Subject: robot arm for our palletising cells

Hello,

We build small palletising and machine-loading cells and sell them through dealers to food packers and workshops. We want our own six-axis collaborative robot arm for them, 600 a year. The arm should cost us no more than €5,500 to make, without the control cabinet.

It must handle 5 kg including the gripper, with the load's centre up to 100 mm off the tool face. It should reach at least 800 mm from the shoulder axis to the last axis, and move every axis at 180°/s or more. The base and the last axis need 270° each way. It should return to a taught point within ±0.1 mm. Our customers run two shifts.

Two fitters lift it onto its pedestal, so 27 kg is the limit. The pedestal has four M8 threads on a 148 mm circle, and two 6 mm pins on the same circle, 10 mm behind its centre line. The tool face is to ISO 9409-1-50-4-M6, with an eight-pin M8 socket giving our grippers 24 V at 0.7 A.

Our cabinet supplies 48 V DC and a CAN bus. Average power should stay within 200 W. The halls are dusty and get splashed, so we need IP54. Nothing loose may hang along the arm, because it catches on cartons.

People work beside it without a fence, so it must stop on contact and suit ISO 10218-1. It must hold its position when the power fails, and one person must then be able to free a joint by hand. Dealers carry only hand tools: they must be able to replace failed drive electronics with the arm still on its pedestal.

Regards,
Head of product, palletising cells

# The design

## What 5 kg asks of each joint

The links are 408 mm (shoulder to elbow) and 376 mm (elbow to wrist), and the wrist steps out by 102.5 mm. That puts the last axis 886.5 mm from the shoulder. The tool face lies 94 mm along the last axis, so a load 100 mm off it can stand √(102.5² + 194²) = 219 mm from the first wrist axis, and 1,003 mm from the shoulder.

With estimated link masses, the shoulder holds 9.81 × (5×1.00 + 9.0×0.20 + 3.5×0.62 + 1.6×0.79 + 1.6×0.83 + 0.7×0.90) = 120 N m.

| Axis | Worst holding torque | Permitted mean / peak |
|---|---|---|
| Base | none; it only accelerates | 140 / 204 N m |
| Shoulder | 120 N m | 140 / 204 N m |
| Elbow | about 52 N m | 140 / 204 N m |
| Wrist 1 | 12 N m | 14 / 36 N m |
| Wrist 2 | about 10 N m | 14 / 36 N m |
| Wrist 3 | none with the load on its axis | 14 / 36 N m |

The base joint's bearing carries the shoulder's holding torque as a tilting moment, so it gets the same drive.

## Six joints from two modules

Each joint is a T: a barrel with the complete drive, and a neck square to it that takes a neighbouring link.

| Choice | Option | At the brief's limits | Result |
|---|---|---|---|
| Module sizes | One | Reducer, motor and brake weigh 2.0 kg more per wrist joint: 30 kg in all, about 167 N m at the shoulder | Fails both |
| | Two | 24 kg, 120 N m, 1,800 of each a year | Chosen |
| | Three | Lighter elbow, but a third set of dies | Loses on cost |
| Reduction | 80:1 | (2.1 − 0.16) × 81 × 0.73 = 115 N m | Too weak |
| | 100:1 | 143 N m; 238°/s at 4,000 rpm | Chosen |
| | 160:1 | 149°/s | Too slow |
| Contact sensing | Six torque sensors | Clearer signal, six more costly units | Loses on cost |
| | Motor current | Uses the drive boards; reducer friction hides light touches | Chosen |

In the torque sums, 0.16 N m is the estimated drag of seals and bearings and 0.73 the reducer's efficiency. The small motor gives (0.31 − 0.06) × 101 × 0.6 = 15 N m. The factor is 101 because the flexspline is held and the circular spline turns.

The shoulder steps 140.5 mm out from the base axis and the forearm steps 121.5 mm back, so the forearm runs 19 mm from that axis.

## A hollow line through every drive

Nothing may hang outside, so the wires pass through the middle of each joint. From the output end come output flange, strain wave reducer with crossed-roller bearing, frameless motor, brake, encoders, drive board and cap.

The widest plug in a large joint is 14 × 7 mm, 15.7 mm across its corners. It passes the cable tube's 20 mm bore with room for wires beside it. The tube is Ø22 in a motor shaft bored to Ø24. The small tube has a 12 mm bore for a 9.4 mm diagonal. The tube turns with the output, shields the wires from the fast shaft, and carries the output's angle to the rear, where both encoders sit beside the board. At 19 bits, one step is 2π × 1,003 / 524,288 = 0.012 mm at the load.

The housing's seats for reducer, stator and brake plate narrow toward the cap (Ø110, 85 and 83 in the large size), so one chucking bores all three. That keeps the wave generator true in its reducer, and the rotor centred in a 0.6 mm air gap (small: 0.4).

## Couplings without outside flanges

An output flange enters a socket in the next link on a close-fitting pilot, Ø90 or Ø56, and seats on the socket's face. Twelve M4 or eight M3 screws enter from the side, leaning 12° or 15° so that they also pull the shoulder down. A rubber band covers them. Two dowels set the angle, and an index screw allows only one way in.

At an estimated 4.2 kN per M4, the clamp force is 12 × 4.2 × sin 12° = 10.5 kN. The face alone stays closed to 10,500 × (53.5² + 45²) / (4 × 53.5) = 240 N m. That is twice the holding moment, but an emergency brake stop may reach an estimated 277 N m. There the pilot's grip must help, to an estimated 340 N m (M3 couplings: 85 against 67 N m), which needs a test before release.

## Links from plain tube

Tubes need no dies, which serves the cost. The upper arm is Ø88 × 3 mm, bonded and pinned into two turned collars. At its turned-down ends, 2.47 mm thick, 120 N m gives 9 MPa. The bond sees 120,000 / (π × 43.5² × 16) = 1.3 MPa, and 2.9 MPa in a brake stop; the adhesive's fatigue strength must be shown to exceed that. The forearm is Ø75 × 3 mm, bonded onto spigots of a cast elbow and a turned end piece.

## Stopping and freeing the arm

Spring-applied friction brakes hold at any angle without power: 2 × 101 = 202 N m at a large joint, 0.4 × 101 = 40 N m at a small one. Their supply is separate from the motors', so they close whatever the boards do. With the supply dead, a fitter removes a cap and presses the brake's lever. A loaded shoulder then drops with up to 120 N m, so the arm must be propped first. A yellow label on the barrel just below each lever says so, legible with the cap on or off; before release, the manual must repeat it.

At 180°/s a stretched arm swings its load at 3.15 m/s, and current sensing misses light touches. The controller therefore caps speed, and motor torque beyond what load and motion need, at what contact measurements to ISO/TS 15066 allow, also where the wrist closes on the base joint; this lengthens cycles. Those measurements must still be made before release, and they set the values.

Coils and electronics take 27 + 31 = 58 W, which leaves about 140 W for motion and is another reason for light wrists.

## Wires that take a full turn

Power and bus run from board to board. Each joint's lead consists of loose, fine-stranded single wires, gripped by a bush at its own board and a tie in the next link (at the base, the inlet socket), and laid untwisted at mid travel. The shortest wrist leads take one turn either way over about 145 mm. This is severe, and only a cycle test can prove its life.

## Pieces and processes

| Pieces | Material | Process and what it asks |
|---|---|---|
| 3 large, 3 small housings | A356-T6 | Gravity die cast with a core; bores and necks machined. One casting per size serves three joints |
| Base, elbow | A356-T6 | Gravity die cast; 1.5° draft on the base |
| 6 caps | PC-ABS | Injection moulded; 2.4 mm side walls, 1° draft |
| 2 arm tubes | 6061-T6 | Sawn, ends turned |
| 2 collars, forearm end, tool flange | 6061-T6 | Turned, drilled; the end's slot and the tool flange's socket pocket milled |
| 6 output flanges | 7075-T6 | Turned, drilled; index slots milled |
| 6 each of motor flanges, brake plates, encoder brackets | 6061-T6 | Turned; notches and windows milled |
| 6 motor shafts | 42CrMo4 | Turned, hardened, journals and pilot ground together |
| 6 cable tubes and hubs | Stainless 304 | Welded together, then hub ground true to the tube |
| 8 bands | NBR | Moulded, stretched on |
| 7 gaskets | Foam | Die cut |
| Base cover | 5052-H32 | Laser cut |
| 6 drive boards, tool board | FR4 | Etched, placed, reflowed |

Reducers, motors, brakes, encoders, bearings, seals, connectors, labels and fasteners are bought.

## Building and repairing it

Each module is built, run in and zeroed on the bench. The collars are screwed to the shoulder and elbow modules before the arm tube is bonded in, while a straight driver still reaches their screws. The arm is then joined from the base outward: draw the lead through the neck, slide the pilot home, tighten the screws, stretch the band on, tie and plug in the lead. Caps go on last.

For repair, the drive board lies directly under its cap. With its plugs pulled, the lead's bush taken out and the cap's pillars unscrewed, it lifts off over the lead, whose plugs pass its centre hole.

## Check against the brief

| Target | Verdict |
|---|---|
| 5 kg, 100 mm off the face | Met for holding: 120 of 140 N m, 12 of 14 N m; full-speed cycles to be tested |
| Reach 800 mm | Met: 886.5 mm |
| 180°/s | Met by the drives: 223°/s large, 237°/s small; beside people, the contact limits will slow a stretched arm, and the buyer has yet to say whether such cycles serve |
| Base and last axis 270° each way | Met: 360° |
| ±0.1 mm | To be tested |
| Two shifts | Not shown: reducer life to be worked out for the buyer's cycle (see below), lead life to be tested |
| 27 kg | Met on estimate: 24 kg |
| Pedestal and tool faces | Met: four Ø8.5 holes and two 6 H7 pin holes on Ø148, the pins 10 mm behind centre; four M6 on Ø50, with Ø63 h8 and Ø31.5 H7 |
| Gripper supply 0.7 A | Met: 0.8 A at 24 V |
| 48 V and CAN | Met at the base socket; the cabinet must split its 48 V into three fused rails, two of them switched by the stop, which the buyer must confirm |
| 200 W average | To be tested |
| IP54 | To be tested |
| Nothing loose outside | Met: all leads run inside, from base socket to tool socket |
| Contact stop, ISO 10218-1 | To be tested; how it survives a fault in a joint's single controller is still to be designed |
| Holds without power | Met: 202 against 120 N m at the shoulder, 40 against 12 N m at the wrist |
| Freed by hand | To be tested: one person must prop the arm, take a cap off and hold the lever while moving the joint |
| Board replaced on the pedestal | Access met with hand tools; setting the joint's zero on a new board to be tested |
| €5,500 | Not costed: quotes for bought units and castings must settle it before release; served by two module sizes, shared castings, plain tubes and current sensing |

Three weak spots stay open. The reducers' ratings at 2,000 rpm are only 87 and 10 N m, so cycles that move mostly at full reach with full load shorten their life: at a steady 120 N m and that speed, from the catalogue's 10,000 hours to 10,000 × (87 / 120)³ = 3,800, about a year of two shifts. If the buyer's cycle comes near that, the reducer must grow. The elbow is usable to about 165° from straight; beyond that the wrist meets the base joint and the controller must stop it. The crossed-roller bearings' moment rating must be confirmed against the brake stop; if it falls short, a weaker brake or a larger bearing is needed.

design.py (build123d, millimetres) builds the pieces and their assembly, and ends with product, the parts list, where each made piece names the folder of its shop programs. Its other words: bodies: what moves as one, the first standing still; joins: how the copies of a body hold; joints: a tree, each at 0 in the pose drawn; couples: gears, screws, belts and cables; cables: drawn only; order: each copy with the way it comes from, and how far; show: about six seconds of the product at work; stands: false if it is held, hung or bolted down; mounted: what a wall, door or bench holds; yearly: how many are made in a year; spec: the ratings, loads, sizes and flows of such a product; drives: what moves each axis; tools: tool points with their payload; tolerances: datums, sizes and fits that matter, by piece. Part 1 of 3:

FILE: design.py
"""Six-axis collaborative arm for 5 kg: three large and three small joint modules, two tubes, an elbow, a base and a tool flange."""

import math
from functools import cache
from types import SimpleNamespace

from build123d import *


# Links
SHOULDER_HEIGHT = 122
UPPER_ARM = 408
FOREARM = 376
FOREARM_SETBACK = 121.5
TOOL_REACH = 94
POSE = dict(base=0, shoulder=-7.5, elbow=76, wrist_1=22.5, wrist_2=0, wrist_3=0)
TRAVEL = 360  # the controller's limit each way, on every axis
RATIO = 100
PAYLOAD = 5

# Fits, on the radius
CLOSE = 0.003  # the pilots that centre the wave generator in its reducer
SNUG = 0.006  # the pilots of the couplings and of the cable tubes
SLIP = 0.015  # other pilots and spigots
BOND = 0.03  # adhesive gap
PRESS = 0.005  # bearing seats
DRIVE_FIT = 0.01  # cross pins and dowels
RUBBER_FIT = 0.1  # lip seals and cable bushes in their bores
STRETCH = 0.022  # of a rubber band's bore, which is drawn at its free size
LEAD = 0.5  # lead-in chamfer
EDGE = 0.3  # broken edge
RUNNING_GAP = 1  # between a module and the link that it turns
LIP_BEND = 0.4  # how far a band's lip is bent aside by the face that it wipes

# Joint modules (large, small). A module's z runs from its output to its cap, its x into its neck; the axes cross at its origin.
MODULE = dict(
    name=("Large", "Small"),
    # housing
    r=(58.5, 38.5), waist_r=(57.7, 37.9), end=(60, 44), top=(78, 60),
    wave_low=(-56, -40), wave_high=(-31, -24),  # the step that runs round the barrel
    foot=(4.5, 0), band_seam=(0, 5),  # a large barrel ends in a raised rim; a small band has a seam
    rim=(43, 29), rim_slope=(16, 15),
    neck=(68.5, 47.5), neck_r=(57.5, 37.5), blend=(6, 4),
    # the socket in a neck, whose bore centres the next module's output flange and whose face carries the flange's shoulder
    ring=(11, 10), ring_r=(54, 35), socket_r=(45, 28), socket_floor=(-6, -6), throat_r=(42, 25.5), shoulder=(4.5, 3.5), shoulder_r=(53.5, 34.3),
    # its slanting screws, its two dowels, and the index screw
    joint_screw=((4, 16), (3, 12)), joint_screws=(12, 8), joint_slant=(12, 15), joint_z=(5, 4), joint_sink=(5.3, 4.3), joint_relief=(5, 3.5),
    joint_dowel=((5, 12), (3, 8)), joint_dowel_r=(49.5, 31.5), joint_dowels=((45, 225), (22.5, 202.5)), dowel_proud=(4, 3), index_screw=((3, 20), (3, 12)),
    # bores and pockets of the housing
    bore_r=(55, 35), bulkhead=(-21, -16.5), plate_seat=(20, 11), plate_dowel_at=(127, 71), stock=(1.5, 1.2),
    pocket_r=(46.5, 28.5), pocket_floor=(-5, -4), pockets=((90, 180, 270), (120, 240)), pocket_span=(60, 80), channel=(30, 26), neck_room_r=(50, 30),
    # hat-type strain wave reducer with crossed roller bearing, and the mean and peak torque that it allows
    gear_size=(25, 14), rated=(140, 14), peak=(204, 36), speed=(223, 237),
    brim=(3, 2.4), gear_back=(-25, -19.5), bearing_face=(-49, -36), gear_face=(-59, -43), race_r=(45, 28),
    spline_r=(42.5, 27), teeth_r=(31.3, 18), spline_pilot_r=(33.5, 19), cam=((-56, -48), (-40, -34)), cam_bore_r=(13, 7), cam_pilot_r=(15.5, 7.8),
    gear_circle_r=(51, 32), gear_screw=((4, 35), (3, 25)), gear_screws=(12, 8),
    out_circle_r=(38.5, 22), out_screw=((4, 25), (3, 20)), out_seat=(-67, -49), out_web=(-71, -53),
    cam_circle_r=(18.5, 10.2), cam_screw=((3, 12), (2, 10)), cam_screws=(6, 4), o_ring=((88, 1.5), (52, 1)), out_seal=((30, 37, 4), (16, 22, 3)),
    # frameless motor
    stator_r=(42.5, 25), rotor_r=(26, 15), air_gap=(0.6, 0.4), stack=((-13, 13), (-11.5, 4.5)), winding=(4.5, 4),
    watts=(880, 130), torque=(2.1, 0.31), amps=(15, 2.4),
    # motor shaft, its seal and bearings (number, bore, outside, width)
    shaft_bore_r=(12, 7), shaft_flange_r=(22, 12.5), shaft_flange=(10, 8), seal=((38, 48, 4), (22, 28, 4)),
    front_bearing=((6807, 35, 47, 7), (6704, 20, 27, 4)), front_z=(-24, -18.5), front_hub_r=(27.5, 16.3),
    snap_ring=((48.2, 2.3, 1.5), (27.6, 1.75, 1)),  # its groove's diameter, its width and thickness
    rear_bearing=((6806, 30, 42, 7), (6803, 17, 26, 5)), rear_z=(15, 6.5),
    # spring-applied brake
    brake_r=(36, 24), brake=((25, 41), (14, 27)), brake_torque=(2, 0.4), flats=(28.6, 16.2), hub=(8, 6),
    brake_circle_r=(32, 21.3), brake_screw=((3, 30), (2, 25)), lever_at=(180, 210), lever_r=(47, 31), lever_width=(8, 5),
    # the label on the barrel below the lever: its width and height, and its middle
    label=((40, 14), (26, 12)), label_z=(13, 7),
    # encoders and cable tube
    code_ring_r=(23.5, 16), code_seat_r=(14, 8), set_screws=((165, 255), (135, 225)), heads=((90, 270), (120, 240)),
    tube_r=(11, 6.5), tube_bore_r=(10, 6), tube_bearing=((6705, 25, 32, 4), (6702, 15, 21, 4)), tube_hub_r=(25, 18), tube_circle_r=(21.5, 14.5),
    # the three wires in the tube (48 V, 0 V, bus), the circle that they lie on, the coil that gives them slack, and their tie in the next module
    wires=((2.4, 2.4, 2.4), (1.6, 1.6, 1.7)), lane_r=(4.2, 2.6), coil_r=(4.2, 2.2), tie_r=(50, 31.3), tie_at=(-9, -3),
    # drive board on its pillars
    pillar=(4, 3), pillar_af=(7, 5), board_z=(59, 45), board_r=(54.2, 34), cap_pillar=(11, 8),
    # cap
    cap_circle_r=(49, 30), cap_screws=((45, 135, 225, 315), (60, 180, 300)), cap_edge=(7, 3), cap_top=(3.6, 2.5),
    well_r=(4.75, 3.3), well=(4, 3), bead=(2, 1.8), bead_height=(6.5, 5.5), lap=(1.8, 1.5),
)
LARGE, SMALL = (SimpleNamespace(**{key: pair[k] for key, pair in MODULE.items()}) for k in (0, 1))
SIZE = {s.name: s for s in (LARGE, SMALL)}
FLOOR_GAP = 0.5  # a flange seats on its shoulder, and stays clear of the socket's floor
SKIRT_PLAY, PILOT_FROM = 0.2, 2  # a flange's skirt leads its pilot in
DOWEL_PLAY = 0.05  # on the diameter, of a coupling's dowels
INDEX_Z = -4.2  # the index screw, behind a neck's shoulder
SINK = 0.3  # an index screw's head lies this far under its round face
DOWEL, GEAR_DOWEL, DOWEL_GRIP, DOWEL_HOLE = (3, 8), (3, 12), 4, 3.2
GEAR_DOWEL_AT = 180
SHELF = 1  # the step that the stator stops on
SPRING_ROOM = 1  # the wave spring behind the rear bearing
BRAKE_SCREWS = (60, 180, 300)
DISC_PLAY, DISC_FLOAT = 0.03, 1.5  # of the brake's disc, on each flat and along it
LEVER, LEVER_RISE = 2, 6  # the brake's release lever: thickness, and how far its paddle stands over the brake
LABEL = 0.2  # thickness of the label below the lever
BRACKET = 8  # height of the encoder bracket over the brake
RING_GAP, TRACK, RING_HUB, SET_SCREW = 0.8, 2.5, 3.2, (2, 3)  # a code ring: the gap under it, its magnet track, its hub
MOTOR_HEAD, OUTPUT_HEAD = (6, 16, 5), (10, 16, 5)  # the encoders' read heads
HEAD_PITCH, HEAD_GAP, HEAD_SCREW = 11, 0.5, (2, 6)
TUBE_HUB, TUBE_SLEEVE, TUBE_SLEEVE_WALL, TUBE_SCREWS = 1.5, 4.5, 1.5, 4  # the flanged hub that a cable tube is welded into
TUBE_KEY, KEY_PLAY = (3, 2), 0.02  # the notch in a cable tube's end that keys its code ring: width, depth
O_CORD, O_REBATE = 1.5, (2.1, 1.15)  # the O-rings under collars and tube hubs, and their rebate: width, depth
SHORT_SCREW = (3, 6)  # for tube hubs and lead ties
TIE_TAB, TIE_EYE, TIE_STRAP, TIE_DROP = 1.2, 7, (2.5, 0.8), 6  # a screw-mount cable tie: its tab and eye, its strap, and how far that hangs below
BOARD, BOARD_HOLE = 1.6, {3: 3.2, 4: 4.3}
STUD = 6
CAP_WALL, CAP_DRAFT, CAP_SCREW = 2.4, 1, 8
GASKET, GASKET_GAP = 3, 2.2
BUSH, BUSH_RIM = 2.5, 1.5
SEAM = 0.6
SLOTS, SLOT_PITCH, SLOT_WIDTH, SLOT_DEPTH, SLOT_REACH = 16, 6.6, 3, 1.8, 53
PLAIN_SLOTS, PLAIN_WIDE, PLAIN_STEP = range(5, 10), 46, 6.5  # the slots that stop at the plain trapezoid, and its half width
BEVEL_FROM, BEVEL_SLOPE = 27, 16  # the two facets of a small cap

# Base
BASE_R, BASE_FLANGE, BASE_ROUND, BASE_NECK_R, BASE_CHAMFER = 85, 22, 1.5, 60, 2.5
BASE_DRAFT = 1.5
BOLT_CIRCLE_R, BOLT_HOLE, BOLT_SEAT, BOLT_POCKET, BOLT_FLAT = 74, 8.5, 12, 16, 82.5
BOLT_CORNER = 0.5  # rounds the two corners at a bolt pocket's mouth
BASE_PIN, BASE_PIN_OFFSET = 6, 10
BLOCK_WIDTH, BLOCK_TOP, BLOCK_R = 38, 42, 84.5
PRY_SLOTS, PRY_SLOT, PRY_CORNER = (-98, -63.5), (14, 3, 6), 4
BASE_ROOM_R, BASE_ROOM_TOP = 54, 38
COVER_R, COVER, COVER_RECESS, COVER_CIRCLE_R, COVER_SCREW = 65, 1.5, 4, 61, (3, 8)
BASE_GASKET_R = 58
INLET_Z, INLET_SPOT, INLET = 24, 28, (20, 1.5, 10)  # the socket's height and spot face, and its thread, pitch, length

# Upper arm
ARM_TUBE_R, ARM_TUBE_WALL, ARM_SEAT_R = 44, 3, 43.5
COLLAR, COLLAR_WEB, COLLAR_SEAT = 30.5, 13.5, 15.5
COLLAR_KNEE, COLLAR_ROUND, COLLAR_LIP_R = 11, 24, 45.5
COLLAR_CIRCLE_R, COLLAR_SCREW = 50, (4, 12)
COLLAR_SCREWS = [quarter + side for quarter in range(0, 360, 90) for side in (-15, 15)]
COLLAR_PIN_Z, COLLAR_PIN_SPOT = 23.5, 4

# Forearm
FOREARM_R, FOREARM_WALL = 37.5, 3
ELBOW_RISE, ELBOW_WALL = 64, 4.5
ELBOW_BAND, ELBOW_BAND_R, ELBOW_INDEX_R = 5, 36, 57.9
ELBOW_CLOCK = 15  # turns the elbow's joint screws and dowels from its index screw, so that a straight driver passes the forearm
SPIGOT_R, SPIGOT, SPIGOT_BORE_R = 35, 24, 31
END_FLANGE, END_BORE_R = 3, 15
CROSS_PIN, PIN_SIDE = (3, 6), 180  # clocks and secures a bonded tube, from the far side
PIN_SEAT = CROSS_PIN[0] - 2 * DRIVE_FIT

# Tool flange, ISO 9409-1-50-4-M6
TOOL_R, TOOL_SPIGOT_R, TOOL_SPIGOT = 37.5, 31.5, 7
TOOL_RECESS_R, TOOL_RECESS, TOOL_CIRCLE_R, TOOL_THREAD, TOOL_PIN = 15.75, 8, 25, (6, 8), (6, 6)
TOOL_FLOOR, TOOL_BOARD_R, TOOL_BOARD_CIRCLE_R, TOOL_SPACER = -24, 24, 19.5, 6
TOOL_BOARD_SCREWS, TOOL_BOARD_SCREW, TOOL_SPACER_THREAD = (90, 210, 330), (3, 5), 4.5
PORT_Z, PORT, PORT_FACE, PORT_SPOT = -13, (10, 0.75), 36.5, 17  # the tool socket: thread and pitch, and the spot face under its nut
PORT_NUT, PORT_COLLAR, PORT_CAP_R, PORT_CAP = (14, 3.5), 4, 6, 11
PORT_SEAT, PORT_SQUARE, PORT_POCKET, PORT_PLAY = 29, (13, 3), (20, 15), 0.1  # its square shoulder, and the pocket for it: across its round ends, high
TOOL_TIE_AT, TOOL_TIE_REACH = -60, 6.5  # the tie under the first board screw

# Right-angle board connectors: type, width, depth, height, and how far the plug stands out
CONNECTORS = {
    "Power": ("AMASS XT60 2-pole 30 A (60 A peak)", 15.6, 14.5, 8.4, 12),
    "Trunk": ("AMASS XT30 2-pole 15 A (30 A peak)", 10.2, 9, 5.2, 7.5),
    "Phase": ("AMASS MR30 3-pole 15 A (30 A peak)", 12.2, 9, 5.2, 7.5),
    "Motor": ("Molex Nano-Fit 3-pole 6.5 A", 8.5, 10.8, 4.8, 7),
    "Bus": ("JST GH 4-pole 1 A", 8.3, 4.1, 4.3, 2),
    "Brake": ("JST GH 2-pole 1 A", 5.8, 4.1, 4.3, 2),
    "Thermistor": ("JST GH 3-pole 1 A", 7, 4.1, 4.3, 2),
    "Encoder": ("JST GH 5-pole 1 A", 9.5, 4.1, 4.3, 2),
    "Tool": ("JST GH 8-pole 1 A", 13.3, 4.1, 4.3, 2),
}
# Their large holes in the board: how far behind the mouth, where across it (plus first), diameter
PIN_HOLES = {"Power": (16.4, (-3.6, 3.6), 2.7), "Trunk": (13.1, (2.5, -2.5), 1.9), "Phase": (13.2, (-3.5, 0, 3.5), 1.9), "Motor": (3.25, (-2.5, 2.5), 1.7)}
# On each board: what a socket serves, its kind, the way that it faces, and the middle of its mouth along and across that way
LARGE.sockets = {"tube power": ("Power", 0, -26.5, 0), "tube bus": ("Bus", 60, -25.5, 3.6), "neck power": ("Power", 0, 31, -3), "neck bus": ("Bus", 0, 35, -16.5),
                 "motor": ("Phase", 0, 31, 14), "winding": ("Thermistor", 0, 38, 25), "brake": ("Brake", 0, 35, -25),
                 "motor encoder": ("Encoder", 90, 44, 0), "output encoder": ("Encoder", 270, 44, 0)}
SMALL.sockets = {"tube power": ("Trunk", 25, -17.3, 0), "tube bus": ("Bus", 330, -18, -2.2), "neck power": ("Trunk", 15, 13.5, -13.4), "neck bus": ("Bus", 0, 22, 2.5),
                 "motor": ("Motor", 0, 19, 12.5), "winding": ("Thermistor", 15, 16.9, -24.7), "brake": ("Brake", 120, 25.5, -9),
                 "motor encoder": ("Encoder", 120, 25.5, 0), "output encoder": ("Encoder", 240, 25.5, 3)}
TOOL_SOCKETS = {"tube power": ("Trunk", 90, -7.8, 0), "tube bus": ("Bus", 90, 0, 10.5), "tool": ("Tool", 270, -6, 12.5)}

PITCH = {2: 0.4, 3: 0.5, 4: 0.7, 6: 1}
CLEAR = {2: 2.4, 3: 3.4, 4: 4.5}
CAP_HEAD = {2: (3.8, 1.5), 3: (5.5, 2.5), 4: (7, 3)}  # ISO 4762: head, key
COUNTERBORE = {2: 4.3, 3: 6, 4: 7.5}
WASHER = {3: (6, 0.5), 4: (8, 0.5)}  # ISO 7092: outside, thickness
BUTTON_HEAD = {3: (5.7, 1.65, 2), 4: (7.6, 2.2, 2.5)}  # ISO 7380: head, height, key
SUNK_HEAD = {3: (6.72, 2)}  # ISO 10642: head, key
SET_SCREW_KEY = {2: 0.9}  # ISO 4026
UP, DOWN = (Align.CENTER, Align.CENTER, Align.MIN), (Align.CENTER, Align.CENTER, Align.MAX)
OVER = Rot(180, 0, 0)


# ---------------------------------------------------------------- places

def evenly(count, first=0):
    return [first + k * 360 / count for k in range(count)]


def around(r, z, angles):
    """Places on a circle, with z up."""
    return [Rot(0, 0, a) * Pos(r, 0, z) for a in angles]


def under(r, z, angles):
    """Places on a circle, with z down."""
    return [place * OVER for place in around(r, z, angles)]


def radial(r, z, angles):
    """Places on a cylinder, with z outward."""
    return [place * Rot(0, 90, 0) for place in around(r, z, angles)]


def frame(origin, x, z):
    return Plane(origin, x_dir=x, z_dir=z).location


def neck_frame(s):
    """A housing's socket: origin on the shoulder, z toward what it takes, x toward the index screw."""
    return frame((s.neck, 0, 0), (0, 0, 1), (1, 0, 0))


def standoff(s):
    """From a socket's shoulder to the middle of the module that it takes."""
    return s.ring + RUNNING_GAP + s.end


def rim_plane(s, rise=0):
    return Plane(Pos(0, 0, s.rim + rise) * Rot(0, -s.rim_slope, 0))


def ring_wall(s):
    """From the ring's outside to its bore, along a joint screw."""
    return (s.ring_r - s.socket_r) / math.cos(math.radians(s.joint_slant))


def joint_pairs(s):
    """Joint screws that stand at right angles to each other, and so share a setting of the angle plate"""
    spread = math.degrees(math.asin(math.tan(math.radians(s.joint_slant)) ** 2)) / 2
    return [(angle - spread, angle + 90 + spread) for angle in evenly(s.joint_screws) if angle % 180 < 90]


def joint_places(s, depth=0):
    """The joint screws point inward and toward the module, so that they draw its flange down on the ring's face and the ring onto its pilot."""
    return [place * Rot(0, s.joint_slant, 0) * Pos(0, 0, -depth) for pair in joint_pairs(s) for place in radial(s.ring_r, s.joint_z, pair)]


def joint_dowels(s, z=0):
    """On the face of a socket's ring, or so far over it."""
    return around(s.joint_dowel_r, s.ring + z, s.joint_dowels)


def dowel_bore(size):
    """The reamed hole that an ISO 2338 m6 dowel is pressed into."""
    return size[0] - 2 * DRIVE_FIT


def dowel_seat(s):
    return s.joint_dowel[1] - s.dowel_proud


def dowel_room(s):
    """The depth of a blind hole over a socket's dowel."""
    return s.dowel_proud + 0.5


def out_angles(s):
    return evenly(s.joint_screws, 180 / s.joint_screws)


def dowel_angle(s):
    return 90 / s.joint_screws


def gear_angles(s):
    return evenly(s.gear_screws, 180 / s.gear_screws)


def head_place(s, head, z):
    return around(s.code_ring_r + HEAD_GAP + head[0] / 2, z, [s.heads[head is OUTPUT_HEAD]])[0]


def head_holes(place):
    return [place * Pos(0, y, 0) for y in (-HEAD_PITCH / 2, HEAD_PITCH / 2)]


def mouth(socket):
    """The middle of a board socket's mouth, on the board's top, with x pointing out of it."""
    _, facing, along, across = socket
    return Rot(0, 0, facing) * Pos(along, across, BOARD)


BASE_SOCKET = frame((0, 0, SHOULDER_HEIGHT - standoff(LARGE)), (0, 1, 0), (0, 0, 1))
ELBOW_SOCKET = frame((FOREARM_SETBACK - standoff(LARGE), 0, 0), (0, 0, 1), (1, 0, 0)) * Rot(0, 0, ELBOW_CLOCK)
TOOL_FACE = standoff(SMALL) - TOOL_REACH
ARM_TUBE = UPPER_ARM - 2 * (LARGE.neck + COLLAR_WEB)
FOREARM_FROM = ELBOW_RISE + ELBOW_BAND
FOREARM_TUBE = FOREARM - SMALL.neck - SMALL.ring - RUNNING_GAP - END_FLANGE - FOREARM_FROM


# ---------------------------------------------------------------- sketches and cutters

def half_section(points):
    """The sketch of a round piece from (r, z) corners; a third number chamfers that corner, or rounds it if negative."""
    with BuildSketch(Plane.XZ) as section:
        Polygon(*[p[:2] for p in points], align=None)
        for r, z, size in (p for p in points if len(p) == 3):
            corner = section.vertices().sort_by_distance((r, z, 0))[0]
            chamfer(corner, size) if size > 0 else fillet(corner, -size)
    return section.sketch


def turned(points):
    with BuildPart() as piece:
        revolve(half_section(points), Axis.Z)
    return piece.part


def ring(inner, outer, low, high):
    return turned([(inner, low), (outer, low), (outer, high), (inner, high)])


def point_of(d):
    """The length of a drill's point."""
    return 0.3 * d


def drilled_depth(d, depth):
    return depth + 3 * PITCH[d]


def thread_depth(d, grip):
    """A blind thread runs two pitches past the screw's tip."""
    return round(grip + 2 * PITCH[d], 1)


@cache
def tapped(d, depth):
    core, floor = d - PITCH[d], drilled_depth(d, depth)
    return turned([(0, 1), (d / 2, 1), (d / 2, -depth), (core / 2, -depth), (core / 2, -floor), (0, -floor - point_of(core))])


def before_reaming(d):
    """The stock drill that leaves about 0.1 a side."""
    return round(20 * (d - 0.2)) / 20


@cache
def reamed(d, depth):
    core, floor = before_reaming(d), depth + 0.5
    return turned([(0, 1), (d / 2, 1), (d / 2, -depth), (core / 2, -depth), (core / 2, -floor), (0, -floor - point_of(core))])


@cache
def countersunk(d, bore, depth):
    """The seat of an ISO 10642 head, over a hole of that bore."""
    mouth = SUNK_HEAD[d][0] / 2 + SINK
    return turned([(0, 2), (mouth + 1, 2), (mouth + 1, 1), (bore / 2, bore / 2 - mouth), (bore / 2, -depth), (0, -depth)])


def drilled(d, depth):
    return turned([(0, 1), (d / 2, 1), (d / 2, -depth), (0, -depth - point_of(d))])


def washer_seat(s):
    return WASHER[s.joint_screw[0]][0] + 0.3


def joint_seat(s):
    """A flat seat for the washer, over a clearance hole."""
    head, bore, depth = washer_seat(s) / 2, CLEAR[s.joint_screw[0]] / 2, ring_wall(s) + 1
    return turned([(0, 1.5), (head, 1.5), (head, -s.joint_sink), (bore, -s.joint_sink), (bore, -depth), (0, -depth)])


def cut(cutter, places):
    with Locations(*places):
        add(cutter, mode=Mode.SUBTRACT)


def through(d, depth, places):
    with Locations(*places):
        Cylinder(d / 2, depth, align=DOWN, mode=Mode.SUBTRACT)


def socket_outside(s):
    """The ring that the joint band covers, from the mouth of its bore to the neck's shoulder."""
    return [(s.socket_r, s.ring, LEAD), (s.ring_r, s.ring, LEAD), (s.ring_r, 0)]


def socket_inside(s):
    return [(s.throat_r, s.socket_floor), (s.socket_r, s.socket_floor)]


def socket_bore(s, throat):
    """The bore for the pilot, and so much of the throat."""
    deep = s.socket_floor - throat
    return turned([(0, deep), (s.throat_r, deep), *socket_inside(s), (s.socket_r, s.ring), (0, s.ring)])


def socket_holes(s, at, skin_r, index_at=0):
    """The ring of joint screws, the two dowels, and the index screw, which lets the flange in one way round only."""
    index = s.index_screw[0]
    cut(joint_seat(s), [at * p for p in joint_places(s)])
    cut(reamed(dowel_bore(s.joint_dowel), dowel_seat(s)), [at * p for p in joint_dowels(s)])
    cut(countersunk(index, index, skin_r - s.socket_r + 1), [at * p for p in radial(skin_r, INDEX_Z, [index_at])])


# ---------------------------------------------------------------- housings and caps

def shelf_r(s):
    return s.stator_r - SHELF


def barrel_section(s):
    """The bores for reducer, stator and brake plate narrow toward the cap, so that they are bored in one chucking."""
    return [(s.bore_r, -s.end, LEAD), (s.r, -s.end), (s.r, s.top), (s.bore_r, s.top), (s.bore_r, s.plate_seat), (shelf_r(s), s.plate_seat, LEAD),
            (shelf_r(s), s.stack[1]), (s.stator_r, s.stack[1]), (s.stator_r, s.bulkhead, LEAD), (s.bore_r, s.bulkhead)]


def neck_section(s):
    return socket_outside(s) + [(s.neck_r, 0), (s.neck_r, s.socket_floor - 1), (s.throat_r, s.socket_floor - 1)] + socket_inside(s)


@cache
def housing_skin(s_name, stock=0):
    """Barrel and neck, blended into one solid, up to the slanted rim and the neck's shoulder."""
    s = SIZE[s_name]
    with BuildPart() as skin:
        Cylinder(s.r, 2 * s.top)
        with Locations(neck_frame(s)):
            Cylinder(s.neck_r, s.neck, align=DOWN)
        fillet(skin.edges(Select.NEW), s.blend)
        with BuildSketch(Plane.YZ) as wave:
            with BuildLine():
                Bezier((-s.r - 1, s.wave_high), (0, 2 * s.wave_low - s.wave_high), (s.r + 1, s.wave_high))
                Polyline((s.r + 1, s.wave_high), (s.r + 1, -s.top), (-s.r - 1, -s.top), (-s.r - 1, s.wave_high))
            make_face()
        below_wave = extrude(wave.sketch, s.r + 1, both=True, mode=Mode.PRIVATE) - neck_frame(s) * ring(0, s.neck_r + s.blend + 0.2, -s.neck, 0)
        foot = s.foot - s.end if s.foot else -s.top
        add(below_wave & turned([(s.waist_r, foot), (s.r + 2, foot - (s.r + 2 - s.waist_r)), (s.r + 2, 0), (s.waist_r, 0)]), mode=Mode.SUBTRACT)
        add(ring(s.r + 0.1, s.neck, 0, s.top).split(rim_plane(s, -s.lap - 0.2), Keep.TOP), mode=Mode.SUBTRACT)  # room for the cap's bead
        split(bisect_by=Plane.XY.offset(-s.end - stock), keep=Keep.TOP)
        split(bisect_by=rim_plane(s, stock), keep=Keep.BOTTOM)
    return skin.part


@cache
def housing_pockets(s_name):
    """What the core leaves open: pockets round the stator, the hollow of the neck, and the cable channel between them"""
    s = SIZE[s_name]
    outer = s.bore_r - s.stock
    with BuildPart() as pockets:
        with BuildSketch(Plane.XY.offset(s.pocket_floor)):
            middle, width = (outer + s.pocket_r) / 2, outer - s.pocket_r
            span = s.pocket_span - math.degrees(width / middle)
            for angle in s.pockets:
                SlotArc(Edge.make_circle(middle, start_angle=angle - span / 2, end_angle=angle + span / 2), width)
        extrude(amount=s.plate_seat - s.pocket_floor + 3)
        fillet(pockets.edges().group_by(Axis.Z)[0], 2)
    with BuildPart() as room:
        with Locations(neck_frame(s)):
            Cylinder(s.throat_r - s.stock, s.neck, align=DOWN)
            add(turned([(0, -s.neck), (s.neck_room_r, -s.neck), (s.neck_room_r, s.socket_floor - 5, -3), (0, s.socket_floor - 5)]))
        Cylinder(s.r + 0.5, 2 * s.top, mode=Mode.SUBTRACT)
        with BuildSketch(Plane.YZ) as window:  # thins the wall between stator and neck
            with Locations((0, (s.pocket_floor + s.plate_seat - 4) / 2)):
                RectangleRounded(1.5 * s.throat_r, s.plate_seat - 4 - s.pocket_floor, 4)
        add(extrude(window.sketch, s.r + 1, mode=Mode.PRIVATE) - ring(0, s.pocket_r + 0.5, -s.top, s.top))
        add(pockets.part)
        with BuildSketch(Plane.YZ.offset(s.pocket_r)):
            low, high = s.pocket_floor, s.throat_r - s.stock - 5
            with Locations((0, (low + high) / 2)):
                RectangleRounded(s.channel, high - low, 4)
        extrude(amount=s.neck + s.socket_floor - s.pocket_r)
        with BuildSketch(Plane.YZ.offset(s.stator_r - 4)):  # the motor's leads come through here
            with Locations((0, s.stack[1] + 6.5)):
                RectangleRounded(s.channel / 2, 11, 2)
        extrude(amount=10)
    return room.part


def pillar_grip(s):
    return 2 * s.pillar - 1


def pillar_stud(s):
    return s.brake[0] + 1 - s.plate_seat + pillar_grip(s)


def gear_grip(s):
    return s.gear_screw[1] - (s.bulkhead - s.bearing_face)


def housing_dowels(s):
    """One clocks motor flange and reducer, the other the brake plate."""
    return under(s.gear_circle_r, s.bulkhead, [GEAR_DOWEL_AT]) + around(s.cap_circle_r, s.plate_seat, [s.plate_dowel_at])


COLLAR_GRIP = COLLAR_SCREW[1] - (COLLAR_SEAT - LARGE.ring)


def housing(s):
    """One casting serves all three joints of its size. A large neck takes a collar as well as an output flange."""
    neck = neck_frame(s)
    with BuildPart() as piece:
        add(housing_skin(s.name))
        with Locations(neck):
            Cylinder(s.ring_r + 0.2, s.ring, align=UP)
        cut(ring(0, s.ring_r + 1, 0, s.ring + 1) - turned(neck_section(s)), [neck])
        cut(socket_bore(s, 1), [neck])
        add(ring(0, s.bore_r + 1, -s.end, s.top) - turned(barrel_section(s)), mode=Mode.SUBTRACT)
        add(housing_pockets(s.name), mode=Mode.SUBTRACT)
        cut(tapped(s.gear_screw[0], thread_depth(s.gear_screw[0], gear_grip(s))), under(s.gear_circle_r, s.bulkhead, gear_angles(s)))
        cut(tapped(s.pillar, thread_depth(s.pillar, pillar_grip(s))), around(s.cap_circle_r, s.plate_seat, s.cap_screws))
        cut(reamed(dowel_bore(DOWEL), DOWEL_GRIP), housing_dowels(s))
        socket_holes(s, neck, s.neck_r)
        if s is LARGE:
            cut(tapped(COLLAR_SCREW[0], thread_depth(COLLAR_SCREW[0], COLLAR_GRIP)), [neck * p for p in around(COLLAR_CIRCLE_R, s.ring, COLLAR_SCREWS)])
    return piece.part


def make_large_housing():
    return housing(LARGE)


def make_small_housing():
    return housing(SMALL)


def drafted(s, r, high, edge=0):
    """A cone with the cap's draft, of radius r where the rim stands highest."""
    lean, peak = math.tan(math.radians(CAP_DRAFT)), s.rim + s.r * math.tan(math.radians(s.rim_slope))
    corner = (r + (peak - high) * lean, high)
    return turned([(0, 0), (r + peak * lean, 0), (*corner, -edge) if edge else corner, (0, high)])


def cap_seat(s):
    """Where the cap's bosses rest on the pillars."""
    return s.board_z + BOARD + s.cap_pillar


def bevels(drop=0):
    """The two facets of a small cap."""
    return [Plane(Rot(0, 0, turn) * Pos(0, BEVEL_FROM, SMALL.top - drop) * Rot(-BEVEL_SLOPE, 0, 0)) for turn in (0, 180)]


@cache
def cap_room(s_name):
    """The inside of a cap, with the rebate for the gasket."""
    s = SIZE[s_name]
    with BuildPart() as room:
        add(drafted(s, s.r - 0.3 - CAP_WALL, s.top - s.cap_top, max(s.cap_edge - CAP_WALL, 1)))
        for facet in bevels(s.cap_top) if s is SMALL else []:
            split(bisect_by=facet, keep=Keep.BOTTOM)
        with BuildSketch(Plane.XY.offset(cap_seat(s))):
            for place in around(s.cap_circle_r + 5, 0, s.cap_screws):
                with Locations(place):
                    SlotCenterToCenter(10, 2 * (s.well_r + 1.8))
        extrude(amount=s.top - cap_seat(s), taper=-2 * CAP_DRAFT, mode=Mode.SUBTRACT)
        add(drafted(s, s.r + 0.2, s.top).split(rim_plane(s, GASKET_GAP), Keep.BOTTOM))
    return room.part


def cap_slots(s):
    """The blind slots of a large cap, which stop short of the screws and of a plain trapezoid."""
    with BuildSketch(Plane.XY.offset(s.top - SLOT_DEPTH)) as slots:
        for k in range(SLOTS):
            x = ((SLOTS - 1) / 2 - k) * SLOT_PITCH
            reach = math.sqrt(SLOT_REACH**2 - x**2)
            spans = [(-reach, reach)]
            screw = s.cap_circle_r * math.cos(math.radians(s.cap_screws[0]))
            keep = s.well_r + 1.4 + SLOT_WIDTH / 2
            if k in PLAIN_SLOTS:
                inner = PLAIN_WIDE - PLAIN_STEP * (k - PLAIN_SLOTS[0])
                spans = [(-reach, -inner), (inner, reach)]
            elif abs(abs(x) - screw) < keep:
                inner = screw - math.sqrt(keep**2 - (abs(x) - screw) ** 2) + SLOT_WIDTH / 2
                spans = [(-inner, inner)]
            for a, b in spans:
                with Locations((x, (a + b) / 2)):
                    SlotOverall(b - a, SLOT_WIDTH, rotation=90)
    return slots.sketch


def cap(s):
    with BuildPart() as bead:
        add(drafted(s, s.r + s.bead, s.top))
        split(bisect_by=rim_plane(s, s.bead_height - s.lap), keep=Keep.BOTTOM)
        fillet(bead.faces().filter_by(GeomType.PLANE).sort_by(Axis.Z)[-1].edges(), s.bead - 0.2)
    with BuildPart() as piece:
        add(drafted(s, s.r - 0.3, s.top, s.cap_edge))
        for facet in bevels() if s is SMALL else []:
            split(bisect_by=facet, keep=Keep.BOTTOM)
        add(bead.part)
        split(bisect_by=rim_plane(s, -s.lap), keep=Keep.TOP)
        add(cap_room(s.name), mode=Mode.SUBTRACT)
        if s is LARGE:
            extrude(cap_slots(s), SLOT_DEPTH + 1, mode=Mode.SUBTRACT)
        well = turned([(0, 1), (s.well_r + 0.2, 1), (s.well_r, -s.well), (CLEAR[s.pillar] / 2, -s.well), (CLEAR[s.pillar] / 2, cap_seat(s) - s.top), (0, cap_seat(s) - s.top)])
        cut(well, around(s.cap_circle_r, s.top, s.cap_screws))
    return piece.part


def make_large_cap():
    return cap(LARGE)


def make_small_cap():
    return cap(SMALL)


def gasket_outline(s):
    """Inner and outer radius, and how far the slanted rim draws them out."""
    return s.bore_r + 0.3, s.r - 0.1, 1 / math.cos(math.radians(s.rim_slope))


def gasket(inner, outer, stretch=1):
    """Closed-cell foam, squeezed by nearly a third; those of the caps are self-adhesive on one side"""
    with BuildPart() as piece:
        with BuildSketch():
            Ellipse(outer * stretch, outer)
            Ellipse(inner * stretch, inner, mode=Mode.SUBTRACT)
        extrude(amount=GASKET)
    return piece.part


def make_large_gasket():
    return gasket(*gasket_outline(LARGE))


def make_small_gasket():
    return gasket(*gasket_outline(SMALL))


def band_section(s):
    """A rubber band over the joint screws, with a thin greased lip that wipes the face across the running gap."""
    inner, outer, root, tip = round(s.ring_r * (1 - STRETCH), 1), s.neck_r - 0.3, s.ring - 2, s.ring + RUNNING_GAP + LIP_BEND
    seam = [(outer, s.band_seam - SEAM), (outer - SEAM, s.band_seam), (outer, s.band_seam + SEAM)] if s.band_seam else []
    return [(inner, 0), (outer, 0, -0.8), *seam, (outer, root), (s.ring_r + 1.3, root, -0.4), (outer - 0.3, tip - 0.3), (outer - 1.2, tip), (s.ring_r + 0.2, root + 1), (inner, root + 1)]


def make_large_band():
    return turned(band_section(LARGE))


def make_small_band():
    return turned(band_section(SMALL))


def elbow_band_section():
    inner = round(ELBOW_BAND_R * (1 - STRETCH), 1)
    return [(inner, 0), (FOREARM_R + 0.3, 0, -0.8), (FOREARM_R + 0.3, ELBOW_BAND, -0.8), (inner, ELBOW_BAND)]


def make_elbow_band():
    return turned(elbow_band_section())


# ---------------------------------------------------------------- base

BASE_SHOULDER = BASE_SOCKET.position.Z


def base_lean(height):
    return height * math.tan(math.radians(BASE_DRAFT))


def shifted(section, by):
    return [(p[0], p[1] + by, *p[2:]) for p in section]


def base_outside():
    """Flange and neck, which stay as cast."""
    return [(BASE_R - base_lean(BASE_FLANGE), BASE_FLANGE, -BASE_ROUND), (BASE_NECK_R + base_lean(BASE_SHOULDER - BASE_FLANGE), BASE_FLANGE, -3)]


def base_section():
    return ([(COVER_R + 0.3, 0), (BASE_R, 0, 1)] + base_outside() + [(BASE_NECK_R, BASE_SHOULDER, BASE_CHAMFER)]
            + shifted(socket_outside(LARGE)[::-1] + socket_inside(LARGE)[::-1], BASE_SHOULDER)
            + [(LARGE.throat_r, BASE_ROOM_TOP), (BASE_ROOM_R, BASE_ROOM_TOP, -3), (BASE_ROOM_R, COVER_RECESS + GASKET_GAP)]
            + [(BASE_GASKET_R + 0.3, COVER_RECESS + GASKET_GAP), (BASE_GASKET_R + 0.3, COVER_RECESS), (COVER_R + 0.3, COVER_RECESS)])


BOLTS = evenly(4, 45)
BASE_PINS = [Pos(-BASE_PIN_OFFSET, side * math.sqrt(BOLT_CIRCLE_R**2 - BASE_PIN_OFFSET**2), 0) * OVER for side in (-1, 1)]
INLET_FACE = BASE_R - 3
INLET_AT = radial(INLET_FACE, INLET_Z, [180])[0]
COVER_SCREWS = evenly(4, 45)


def connector_block():
    with BuildPart() as block:
        with BuildSketch(Plane.YZ.offset(-BASE_ROOM_R - 2)) as face:
            with Locations((0, BASE_FLANGE - 6)):
                Trapezoid(BLOCK_WIDTH + 1, BLOCK_TOP - BASE_FLANGE + 6, 90 - BASE_DRAFT, align=(Align.CENTER, Align.MIN))
            fillet(face.vertices().group_by(Axis.Y)[-1], 2)
        extrude(amount=BASE_ROOM_R + 2 - BASE_R)
        Cone(BLOCK_R, BLOCK_R - base_lean(BLOCK_TOP), BLOCK_TOP, align=UP, mode=Mode.INTERSECT)
    return block.part


def make_base():
    """The edges of its bolt pockets, slots, mounting holes and spot face are broken by EDGE"""
    with BuildPart() as piece:
        revolve(half_section(base_section()), Axis.Z)
        add(connector_block())
        with BuildSketch(Plane.XY.offset(BOLT_SEAT)) as pockets:
            with PolarLocations(BOLT_CIRCLE_R + 10, len(BOLTS), BOLTS[0]):
                SlotCenterToCenter(20, BOLT_POCKET)
            with PolarLocations(BOLT_FLAT + 5, len(BOLTS), BOLTS[0]):
                Rectangle(10, 50)
            mouths = [place * Pos(0, side * BOLT_POCKET / 2, 0) for place in around(BOLT_FLAT, 0, BOLTS) for side in (-1, 1)]
            fillet([pockets.vertices().sort_by_distance(corner.position)[0] for corner in mouths], BOLT_CORNER)
        extrude(amount=BASE_FLANGE - BOLT_SEAT + 1, mode=Mode.SUBTRACT)
        with BuildSketch():
            with Locations(*around(BASE_R, 0, PRY_SLOTS)):
                RectangleRounded(2 * PRY_SLOT[2], PRY_SLOT[0], PRY_CORNER)
        extrude(amount=PRY_SLOT[1], mode=Mode.SUBTRACT)
        through(BOLT_HOLE, BOLT_SEAT, around(BOLT_CIRCLE_R, BOLT_SEAT, BOLTS))
        cut(reamed(BASE_PIN, 8), BASE_PINS)
        cut(tapped(COVER_SCREW[0], thread_depth(COVER_SCREW[0], COVER_SCREW[1] - COVER)), under(COVER_CIRCLE_R, COVER_RECESS, COVER_SCREWS))
        cut(ring(0, INLET_SPOT / 2, 0, 5), [INLET_AT])
        through(INLET[0], INLET[2] + 4, [INLET_AT])
        through(INLET[0] - INLET[1], INLET_FACE - BASE_ROOM_R + 3, [INLET_AT])
        socket_holes(LARGE, BASE_SOCKET, BASE_NECK_R)
    return piece.part


def make_base_cover():
    """Closes the underside"""
    with BuildPart() as piece:
        with BuildSketch():
            Circle(COVER_R)
            with Locations(*around(COVER_CIRCLE_R, 0, COVER_SCREWS)):
                Circle(CLEAR[COVER_SCREW[0]] / 2, mode=Mode.SUBTRACT)
        extrude(amount=COVER)
    return piece.part


def make_base_gasket():
    return gasket(BASE_ROOM_R, BASE_GASKET_R)


# ---------------------------------------------------------------- upper arm

ARM_LAP = COLLAR - COLLAR_WEB
ARM_PINS = (COLLAR_PIN_Z - COLLAR_WEB, ARM_TUBE - COLLAR_PIN_Z + COLLAR_WEB)
COLLAR_PIN_AT = radial(ARM_TUBE_R - ARM_TUBE_WALL + CROSS_PIN[1], COLLAR_PIN_Z, [PIN_SIDE])[0]


def collar_section():
    s, bore = LARGE, ARM_TUBE_R - ARM_TUBE_WALL
    rebate, depth = s.ring_r + O_REBATE[0], O_REBATE[1]
    return [(rebate, 0.1), (s.neck_r + 0.3, 0.1, LEAD), (s.neck_r + 0.3, COLLAR_KNEE, -COLLAR_ROUND), (COLLAR_LIP_R, COLLAR - 2, -4), (COLLAR_LIP_R, COLLAR, LEAD),
            (ARM_SEAT_R, COLLAR, LEAD), (ARM_SEAT_R, COLLAR_WEB), (bore, COLLAR_WEB), (bore, s.ring), (s.ring_r + SLIP, s.ring), (s.ring_r + SLIP, depth, EDGE), (rebate, depth)]


def make_collar():
    with BuildPart() as piece:
        revolve(half_section(collar_section()), Axis.Z)
        through(COUNTERBORE[COLLAR_SCREW[0]], COLLAR - COLLAR_SEAT, around(COLLAR_CIRCLE_R, COLLAR, COLLAR_SCREWS))
        through(CLEAR[COLLAR_SCREW[0]], COLLAR - LARGE.ring, around(COLLAR_CIRCLE_R, COLLAR, COLLAR_SCREWS))
        cut(reamed(LARGE.joint_dowel[0] + DOWEL_PLAY, dowel_room(LARGE)), [p * OVER for p in joint_dowels(LARGE)])
        cut(ring(0, COLLAR_PIN_SPOT / 2, 0, 4), [COLLAR_PIN_AT])
        through(PIN_SEAT, CROSS_PIN[1], [COLLAR_PIN_AT])
    return piece.part


def arm_tube_section():
    seat, bore = ARM_SEAT_R - BOND, ARM_TUBE_R - ARM_TUBE_WALL
    return [(bore, 0), (seat, 0, LEAD), (seat, ARM_LAP + 0.2), (ARM_TUBE_R, ARM_LAP + 0.2), (ARM_TUBE_R, ARM_TUBE - ARM_LAP - 0.2), (seat, ARM_TUBE - ARM_LAP - 0.2), (seat, ARM_TUBE, LEAD), (bore, ARM_TUBE)]


def make_upper_arm_tube():
    with BuildPart() as piece:
        revolve(half_section(arm_tube_section()), Axis.Z)
        through(CROSS_PIN[0], 5, [radial(ARM_TUBE_R + 1, z, [PIN_SIDE])[0] for z in ARM_PINS])
    return piece.part


# ---------------------------------------------------------------- forearm: z runs from the elbow's axis to the wrist, x toward the upper arm

def elbow_body(wall=0, steps=6):
    """Round sections that swing through a right angle and shrink from the elbow joint to the forearm."""
    x0, r0 = ELBOW_SOCKET.position.X, LARGE.neck_r
    sections = []
    for k in range(steps + 1):
        turn = math.radians(90 * k / steps)
        crook = Vector(x0 - (x0 - FOREARM_R) * math.sin(turn), 0, ELBOW_RISE - (ELBOW_RISE - r0) * math.cos(turn))
        back = Vector(x0 - (x0 + FOREARM_R) * math.sin(turn), 0, ELBOW_RISE - (ELBOW_RISE + r0) * math.cos(turn))
        span = crook - back
        sections.append(Plane((crook + back) / 2, x_dir=span, z_dir=span.cross(Vector(0, 1, 0))) * Face(Wire.make_circle(span.length / 2 - wall)))
    with BuildPart() as body:
        loft(sections)
    return body.part


def elbow_spigot_section():
    seat = SPIGOT_R - BOND
    return [(SPIGOT_BORE_R, ELBOW_RISE), (ELBOW_BAND_R, ELBOW_RISE), (ELBOW_BAND_R, FOREARM_FROM), (seat, FOREARM_FROM), (seat, FOREARM_FROM + SPIGOT, LEAD), (SPIGOT_BORE_R, FOREARM_FROM + SPIGOT)]


@cache
def elbow_room():
    with BuildPart() as room:
        add(elbow_body(ELBOW_WALL))
        split(bisect_by=Plane(ELBOW_SOCKET).offset(LARGE.socket_floor - 4), keep=Keep.BOTTOM)
        split(bisect_by=Plane.XY.offset(ELBOW_RISE - 4), keep=Keep.BOTTOM)
        with Locations((0, 0, ELBOW_RISE - 8)):
            Cylinder(SPIGOT_BORE_R, 8, align=UP)
    return room.part


def make_elbow():
    s = LARGE
    with BuildPart() as piece:
        add(elbow_body())
        with Locations(ELBOW_SOCKET):
            add(turned(socket_outside(s) + [(s.throat_r, 0)]))
        cut(socket_bore(s, 5), [ELBOW_SOCKET])
        revolve(half_section(elbow_spigot_section()), Axis.Z)
        add(elbow_room(), mode=Mode.SUBTRACT)
        socket_holes(s, ELBOW_SOCKET, ELBOW_INDEX_R, -ELBOW_CLOCK)
        through(CROSS_PIN[0], 6, radial(SPIGOT_R + 1, FOREARM_FROM + SPIGOT / 2, [PIN_SIDE]))
    return piece.part


FOREARM_PINS = (SPIGOT / 2, FOREARM_TUBE - SPIGOT / 2)


def forearm_tube_section():
    bore, lap = FOREARM_R - FOREARM_WALL, SPIGOT + 1
    return [(SPIGOT_R, 0, LEAD), (FOREARM_R, 0), (FOREARM_R, FOREARM_TUBE), (SPIGOT_R, FOREARM_TUBE, LEAD), (SPIGOT_R, FOREARM_TUBE - lap), (bore, FOREARM_TUBE - lap), (bore, lap), (SPIGOT_R, lap)]


def make_forearm_tube():
    with BuildPart() as piece:
        revolve(half_section(forearm_tube_section()), Axis.Z)
        through(PIN_SEAT, 5, [radial(FOREARM_R + 1, z, [PIN_SIDE])[0] for z in FOREARM_PINS])
    return piece.part


def joint_grip(s):
    """How far a joint screw enters the flange."""
    d, length = s.joint_screw
    return length - WASHER[d][1] + s.joint_sink - ring_wall(s)


def plug_end(s):
    return s.socket_floor + FLOOR_GAP


def plug_outside(s):
    """Skirt, pilot and shoulder of a flange, in its socket's frame."""
    skirt, pilot = s.socket_r - SKIRT_PLAY, s.socket_r - SNUG
    return [(skirt, plug_end(s), LEAD), (skirt, PILOT_FROM - 1), (pilot, PILOT_FROM), (pilot, s.ring), (s.shoulder_r, s.ring, EDGE)]


def plug_threads(s, shoulder):
    return [Pos(0, 0, shoulder) * place for place in joint_places(s, ring_wall(s))]


def plug_holes(s, shoulder):
    """What a socket asks of the flange that enters it: threads that begin deep, so that the joint screws stretch over a long grip, and a slot for the index screw."""
    d = s.joint_screw[0]
    cut(tapped(d, thread_depth(d, joint_grip(s))), plug_threads(s, shoulder))
    cut(drilled(CLEAR[d], s.joint_relief), plug_threads(s, shoulder))
    with Locations(*around(s.socket_r, shoulder + plug_end(s), index_slots(s))):
        Box(2 * (s.socket_r - s.throat_r + 1), index_slot(s), 2 * slot_depth(s), mode=Mode.SUBTRACT)


def index_slots(s):
    """A large flange has a second slot, for the elbow's index screw."""
    return (0, -ELBOW_CLOCK) if s is LARGE else (0,)


def index_slot(s):
    return CLEAR[s.index_screw[0]]


def slot_depth(s):
    return INDEX_Z - plug_end(s) + 2


END_STEP = SMALL.ring + RUNNING_GAP


def forearm_end_section():
    """In the frame of the first wrist's socket"""
    s, seat, tube_end = SMALL, SPIGOT_R - BOND, END_STEP + END_FLANGE
    return [(s.throat_r, plug_end(s)), *plug_outside(s), (s.shoulder_r, END_STEP), (FOREARM_R, END_STEP, EDGE), (FOREARM_R, tube_end), (seat, tube_end),
            (seat, tube_end + SPIGOT, LEAD), (SPIGOT_BORE_R, tube_end + SPIGOT), (SPIGOT_BORE_R, tube_end + 2), (END_BORE_R, tube_end + 2, 1), (END_BORE_R, 1.5, 1), (s.throat_r, 1.5)]


def make_forearm_end():
    with BuildPart() as piece:
        revolve(half_section(forearm_end_section()), Axis.Z)
        plug_holes(SMALL, 0)
        cut(reamed(SMALL.joint_dowel[0] + DOWEL_PLAY, dowel_room(SMALL)), [p * OVER for p in joint_dowels(SMALL)])
        through(CROSS_PIN[0], 6, radial(SPIGOT_R + 1, END_STEP + END_FLANGE + SPIGOT / 2, [0]))
    return piece.part


# ---------------------------------------------------------------- tool flange, in the frame of its socket

TOOL_BOLTS = evenly(4, 45)
PORT_SIDE = 180
PORT_AT = radial(PORT_FACE, PORT_Z, [PORT_SIDE])[0]
PORT_HALF = PORT_SQUARE[0] / 2 + PORT_PLAY


def tool_flange_section():
    s, step = SMALL, TOOL_FACE + TOOL_SPIGOT
    return (socket_outside(s) + [(TOOL_R, 0, LEAD), (TOOL_R, step, 1.5), (TOOL_SPIGOT_R, step), (TOOL_SPIGOT_R, TOOL_FACE, 1), (TOOL_RECESS_R, TOOL_FACE, 1),
            (TOOL_RECESS_R, TOOL_FACE + TOOL_RECESS), (0, TOOL_FACE + TOOL_RECESS), (0, TOOL_FLOOR), (s.throat_r, TOOL_FLOOR)] + socket_inside(s))

def make_tool_flange():
    with BuildPart() as piece:
        revolve(half_section(tool_flange_section()), Axis.Z)
        cut(tapped(*TOOL_THREAD), under(TOOL_CIRCLE_R, TOOL_FACE, TOOL_BOLTS))
        cut(reamed(*TOOL_PIN), under(TOOL_CIRCLE_R, TOOL_FACE, [PORT_SIDE]))
        cut(tapped(TOOL_BOARD_SCREW[0], thread_depth(TOOL_BOARD_SCREW[0], STUD)), around(TOOL_BOARD_CIRCLE_R, TOOL_FLOOR, TOOL_BOARD_SCREWS))
        with BuildSketch(Plane.XY.offset(PORT_Z - PORT_HALF)):  # the socket's square shoulder seals on this pocket's wall, and its floor keeps it from turning
            with Locations(*around(PORT_SEAT - PORT_POCKET[0] / 2, 0, [PORT_SIDE])):
                SlotCenterToCenter(2 * PORT_HALF, PORT_POCKET[0], rotation=90)
        extrude(amount=PORT_POCKET[1], mode=Mode.SUBTRACT)
        cut(ring(0, PORT_SPOT / 2, 0, 3), [PORT_AT])
        through(PORT[0] + PORT_PLAY, PORT_FACE - PORT_SEAT + 1, [PORT_AT])
        socket_holes(SMALL, Location(), TOOL_R)
    return piece.part


# ---------------------------------------------------------------- made pieces inside a module, each in the module's frame

def radii(bearing):
    """Bore, inner ring's shoulder, outer ring's shoulder and outside of a ball bearing, as radii."""
    _, bore, outside, _ = bearing
    return bore / 2, bore / 2 + 0.15 * (outside - bore), outside / 2 - 1.5, outside / 2


def cam_grip(s):
    return s.cam_screw[1] - (s.cam[1] - s.cam[0])


def shaft_end(s):
    return s.brake[1] + RING_GAP + TRACK + RING_HUB


def flats_foot(s):
    return s.brake[0] + 0.5 - DISC_FLOAT


def motor_shaft_section(s, stock=0):
    """stock: what is left on the wave generator's pilot, the seal's land and the two journals until they are ground."""
    front, rear, land, tight = radii(s.front_bearing)[0], radii(s.rear_bearing), s.seal[0] / 2 + stock, PRESS + stock
    nose, pilot, flange = s.cam[1] - 1.2, s.cam_pilot_r - CLOSE + stock, s.cam[1] + s.shaft_flange
    rotor_seat, brake_seat = s.front_z + s.front_bearing[3], s.rear_z + s.rear_bearing[3]
    return [(s.shaft_bore_r, nose), (pilot, nose, EDGE), (pilot, s.cam[1]), (s.shaft_flange_r, s.cam[1], EDGE), (s.shaft_flange_r, flange, EDGE),
            (land, flange, -0.8), (land, s.front_z, EDGE), (front + tight, s.front_z), (front + tight, rotor_seat), (front - BOND, rotor_seat), (front - BOND, s.stack[1]),
            (rear[1] - 0.15, s.stack[1]), (rear[1] - 0.15, s.rear_z), (rear[0] + tight, s.rear_z), (rear[0] + tight, brake_seat), (rear[0] - BOND, brake_seat),
            (rear[0] - BOND, s.brake[1] + RING_GAP, EDGE), (s.code_seat_r - SLIP, s.brake[1] + RING_GAP), (s.code_seat_r - SLIP, shaft_end(s), EDGE), (s.shaft_bore_r, shaft_end(s))]


def motor_shaft(s):
    with BuildPart() as piece:
        revolve(half_section(motor_shaft_section(s)), Axis.Z)
        with Locations(*around(s.flats / 2 + 2, flats_foot(s), (0, 180))):  # two flats drive the brake's disc, which slides on them
            Box(4, s.flats, shaft_end(s), align=UP, mode=Mode.SUBTRACT)
        cut(tapped(s.cam_screw[0], thread_depth(s.cam_screw[0], cam_grip(s))), under(s.cam_circle_r, s.cam[1], evenly(s.cam_screws)))
    return piece.part


def make_large_motor_shaft():
    return motor_shaft(LARGE)


def make_small_motor_shaft():
    return motor_shaft(SMALL)


def seal_z(s):
    return s.front_z - 1.2 - s.seal[2]


def snap_groove(s):
    """Radius, lower edge and width of the groove behind the front bearing."""
    return s.snap_ring[0] / 2, s.front_z + s.front_bearing[3], s.snap_ring[2] + 0.1


def hub_top(s):
    return sum(snap_groove(s)[1:]) + s.snap_ring[2]


def motor_flange_section(s):
    """Closes the reducer's grease room, and carries the shaft's seal and front bearing."""
    _, _, lip, seat = radii(s.front_bearing)
    nose, back, seal = seal_z(s) - LEAD, hub_top(s), s.seal[1] / 2
    return [(seal, nose, LEAD), (s.front_hub_r, nose, EDGE), (s.front_hub_r, s.gear_back), (s.bore_r - CLOSE, s.gear_back, EDGE), (s.bore_r - CLOSE, s.bulkhead, LEAD),
            (seat + 2.3, s.bulkhead), (seat + 2.3, back, EDGE), (seat - PRESS, back, EDGE), (seat - PRESS, s.front_z), (lip, s.front_z), (lip, s.front_z - 1.2), (seal, s.front_z - 1.2)]


def motor_flange(s):
    r, low, width = snap_groove(s)
    with BuildPart() as piece:
        revolve(half_section(motor_flange_section(s)), Axis.Z)
        cut(ring(0, r, low, low + width), [Location()])
        through(CLEAR[s.gear_screw[0]], s.bulkhead - s.gear_back, around(s.gear_circle_r, s.bulkhead, gear_angles(s)))
        through(DOWEL_HOLE, s.bulkhead - s.gear_back, around(s.gear_circle_r, s.bulkhead, [GEAR_DOWEL_AT]))
    return piece.part


def make_large_motor_flange():
    return motor_flange(LARGE)


def make_small_motor_flange():
    return motor_flange(SMALL)


def plate_top(s):
    return s.brake[0] + 1


def brake_plate_section(s):
    """Centred in the shelf behind the stator; carries the rear bearing and the brake."""
    _, _, lip, seat = radii(s.rear_bearing)
    nose, pilot, floor = s.rear_z - 1, s.plate_seat - 2, s.rear_z + s.rear_bearing[3] + SPRING_ROOM
    return [(seat + CLOSE, nose, LEAD), (seat + 2.5, nose, EDGE), (seat + 2.5, pilot), (shelf_r(s) - CLOSE, pilot, LEAD), (shelf_r(s) - CLOSE, s.plate_seat),
            (s.bore_r - 0.5, s.plate_seat, EDGE), (s.bore_r - 0.5, plate_top(s), EDGE), (s.brake_r + SLIP, plate_top(s), EDGE), (s.brake_r + SLIP, s.brake[0]),
            (lip, s.brake[0]), (lip, floor), (seat + CLOSE, floor)]


def brake_plate(s):
    with BuildPart() as piece:
        revolve(half_section(brake_plate_section(s)), Axis.Z)
        with BuildSketch(Plane.XY.offset(s.plate_seat - 1)):  # the cables' notch
            with Locations((s.pocket_r + 10, 0)):
                RectangleRounded(20, s.channel, 4.5)
        extrude(amount=10, mode=Mode.SUBTRACT)
        through(CLEAR[s.pillar], 10, around(s.cap_circle_r, plate_top(s), s.cap_screws))
        through(DOWEL_HOLE, 10, around(s.cap_circle_r, plate_top(s), [s.plate_dowel_at]))
        through(s.brake_screw[0], 10, around(s.brake_circle_r, s.brake[0], BRAKE_SCREWS))
    return piece.part


def make_large_brake_plate():
    return brake_plate(LARGE)


def make_small_brake_plate():
    return brake_plate(SMALL)


def bracket_top(s):
    return s.brake[1] + BRACKET


def tube_bearing_z(s):
    return shaft_end(s) + 1.2


def ring_hub_r(s):
    return s.code_seat_r + SET_SCREW[1] + 0.3


def encoder_bracket_section(s):
    """Centred on the brake; covers the motor's code ring, and carries the cable tube's bearing, both read heads and the tie of the neck's lead."""
    _, _, lip, seat = radii(s.tube_bearing)
    skirt, boss, room, nook = s.brake_r + 2.5, s.code_ring_r - TRACK - 0.5, s.code_ring_r + 1.5, ring_hub_r(s) + 0.7
    ceiling, floor, top = s.brake[1] + 2 * RING_GAP + TRACK, tube_bearing_z(s), output_ring_z(s)
    return [(s.brake_r + SLIP, s.brake[1] - 2, EDGE), (skirt, s.brake[1] - 2, EDGE), (skirt, bracket_top(s), LEAD), (boss, bracket_top(s)), (boss, top, EDGE),
            (seat - PRESS, top, EDGE), (seat - PRESS, floor), (lip, floor), (lip, shaft_end(s) + 0.5), (nook, shaft_end(s) + 0.5), (nook, ceiling), (room, ceiling),
            (room, s.brake[1]), (s.brake_r + SLIP, s.brake[1])]


HEAD_WINDOW = MOTOR_HEAD[1] + 4
HEAD_GRIP = HEAD_SCREW[1] - (OUTPUT_HEAD[2] - HEAD_SCREW[0])


def window_top(s):
    return s.brake[1] + MOTOR_HEAD[2] + 0.5


def tie_place(s):
    return around(s.brake_circle_r, bracket_top(s), [s.tie_at])[0]


def encoder_bracket(s):
    with BuildPart() as piece:
        revolve(half_section(encoder_bracket_section(s)), Axis.Z)
        with BuildSketch(Plane.XY.offset(window_top(s))):  # the motor's read head hangs in this window
            with Locations(*around(s.code_ring_r - 1 + 15, 0, [s.heads[0]])):
                RectangleRounded(30, HEAD_WINDOW, 3.5)
        extrude(amount=-BRACKET, mode=Mode.SUBTRACT)
        through(CLEAR[s.brake_screw[0]], BRACKET, around(s.brake_circle_r, bracket_top(s), BRAKE_SCREWS))
        through(CLEAR[HEAD_SCREW[0]], bracket_top(s) - window_top(s), head_holes(head_place(s, MOTOR_HEAD, bracket_top(s))))
        cut(tapped(HEAD_SCREW[0], thread_depth(HEAD_SCREW[0], HEAD_GRIP)), head_holes(head_place(s, OUTPUT_HEAD, bracket_top(s))))
        through(SHORT_SCREW[0], BRACKET, [tie_place(s)])
    return piece.part


def make_large_encoder_bracket():
    return encoder_bracket(LARGE)


def make_small_encoder_bracket():
    return encoder_bracket(SMALL)
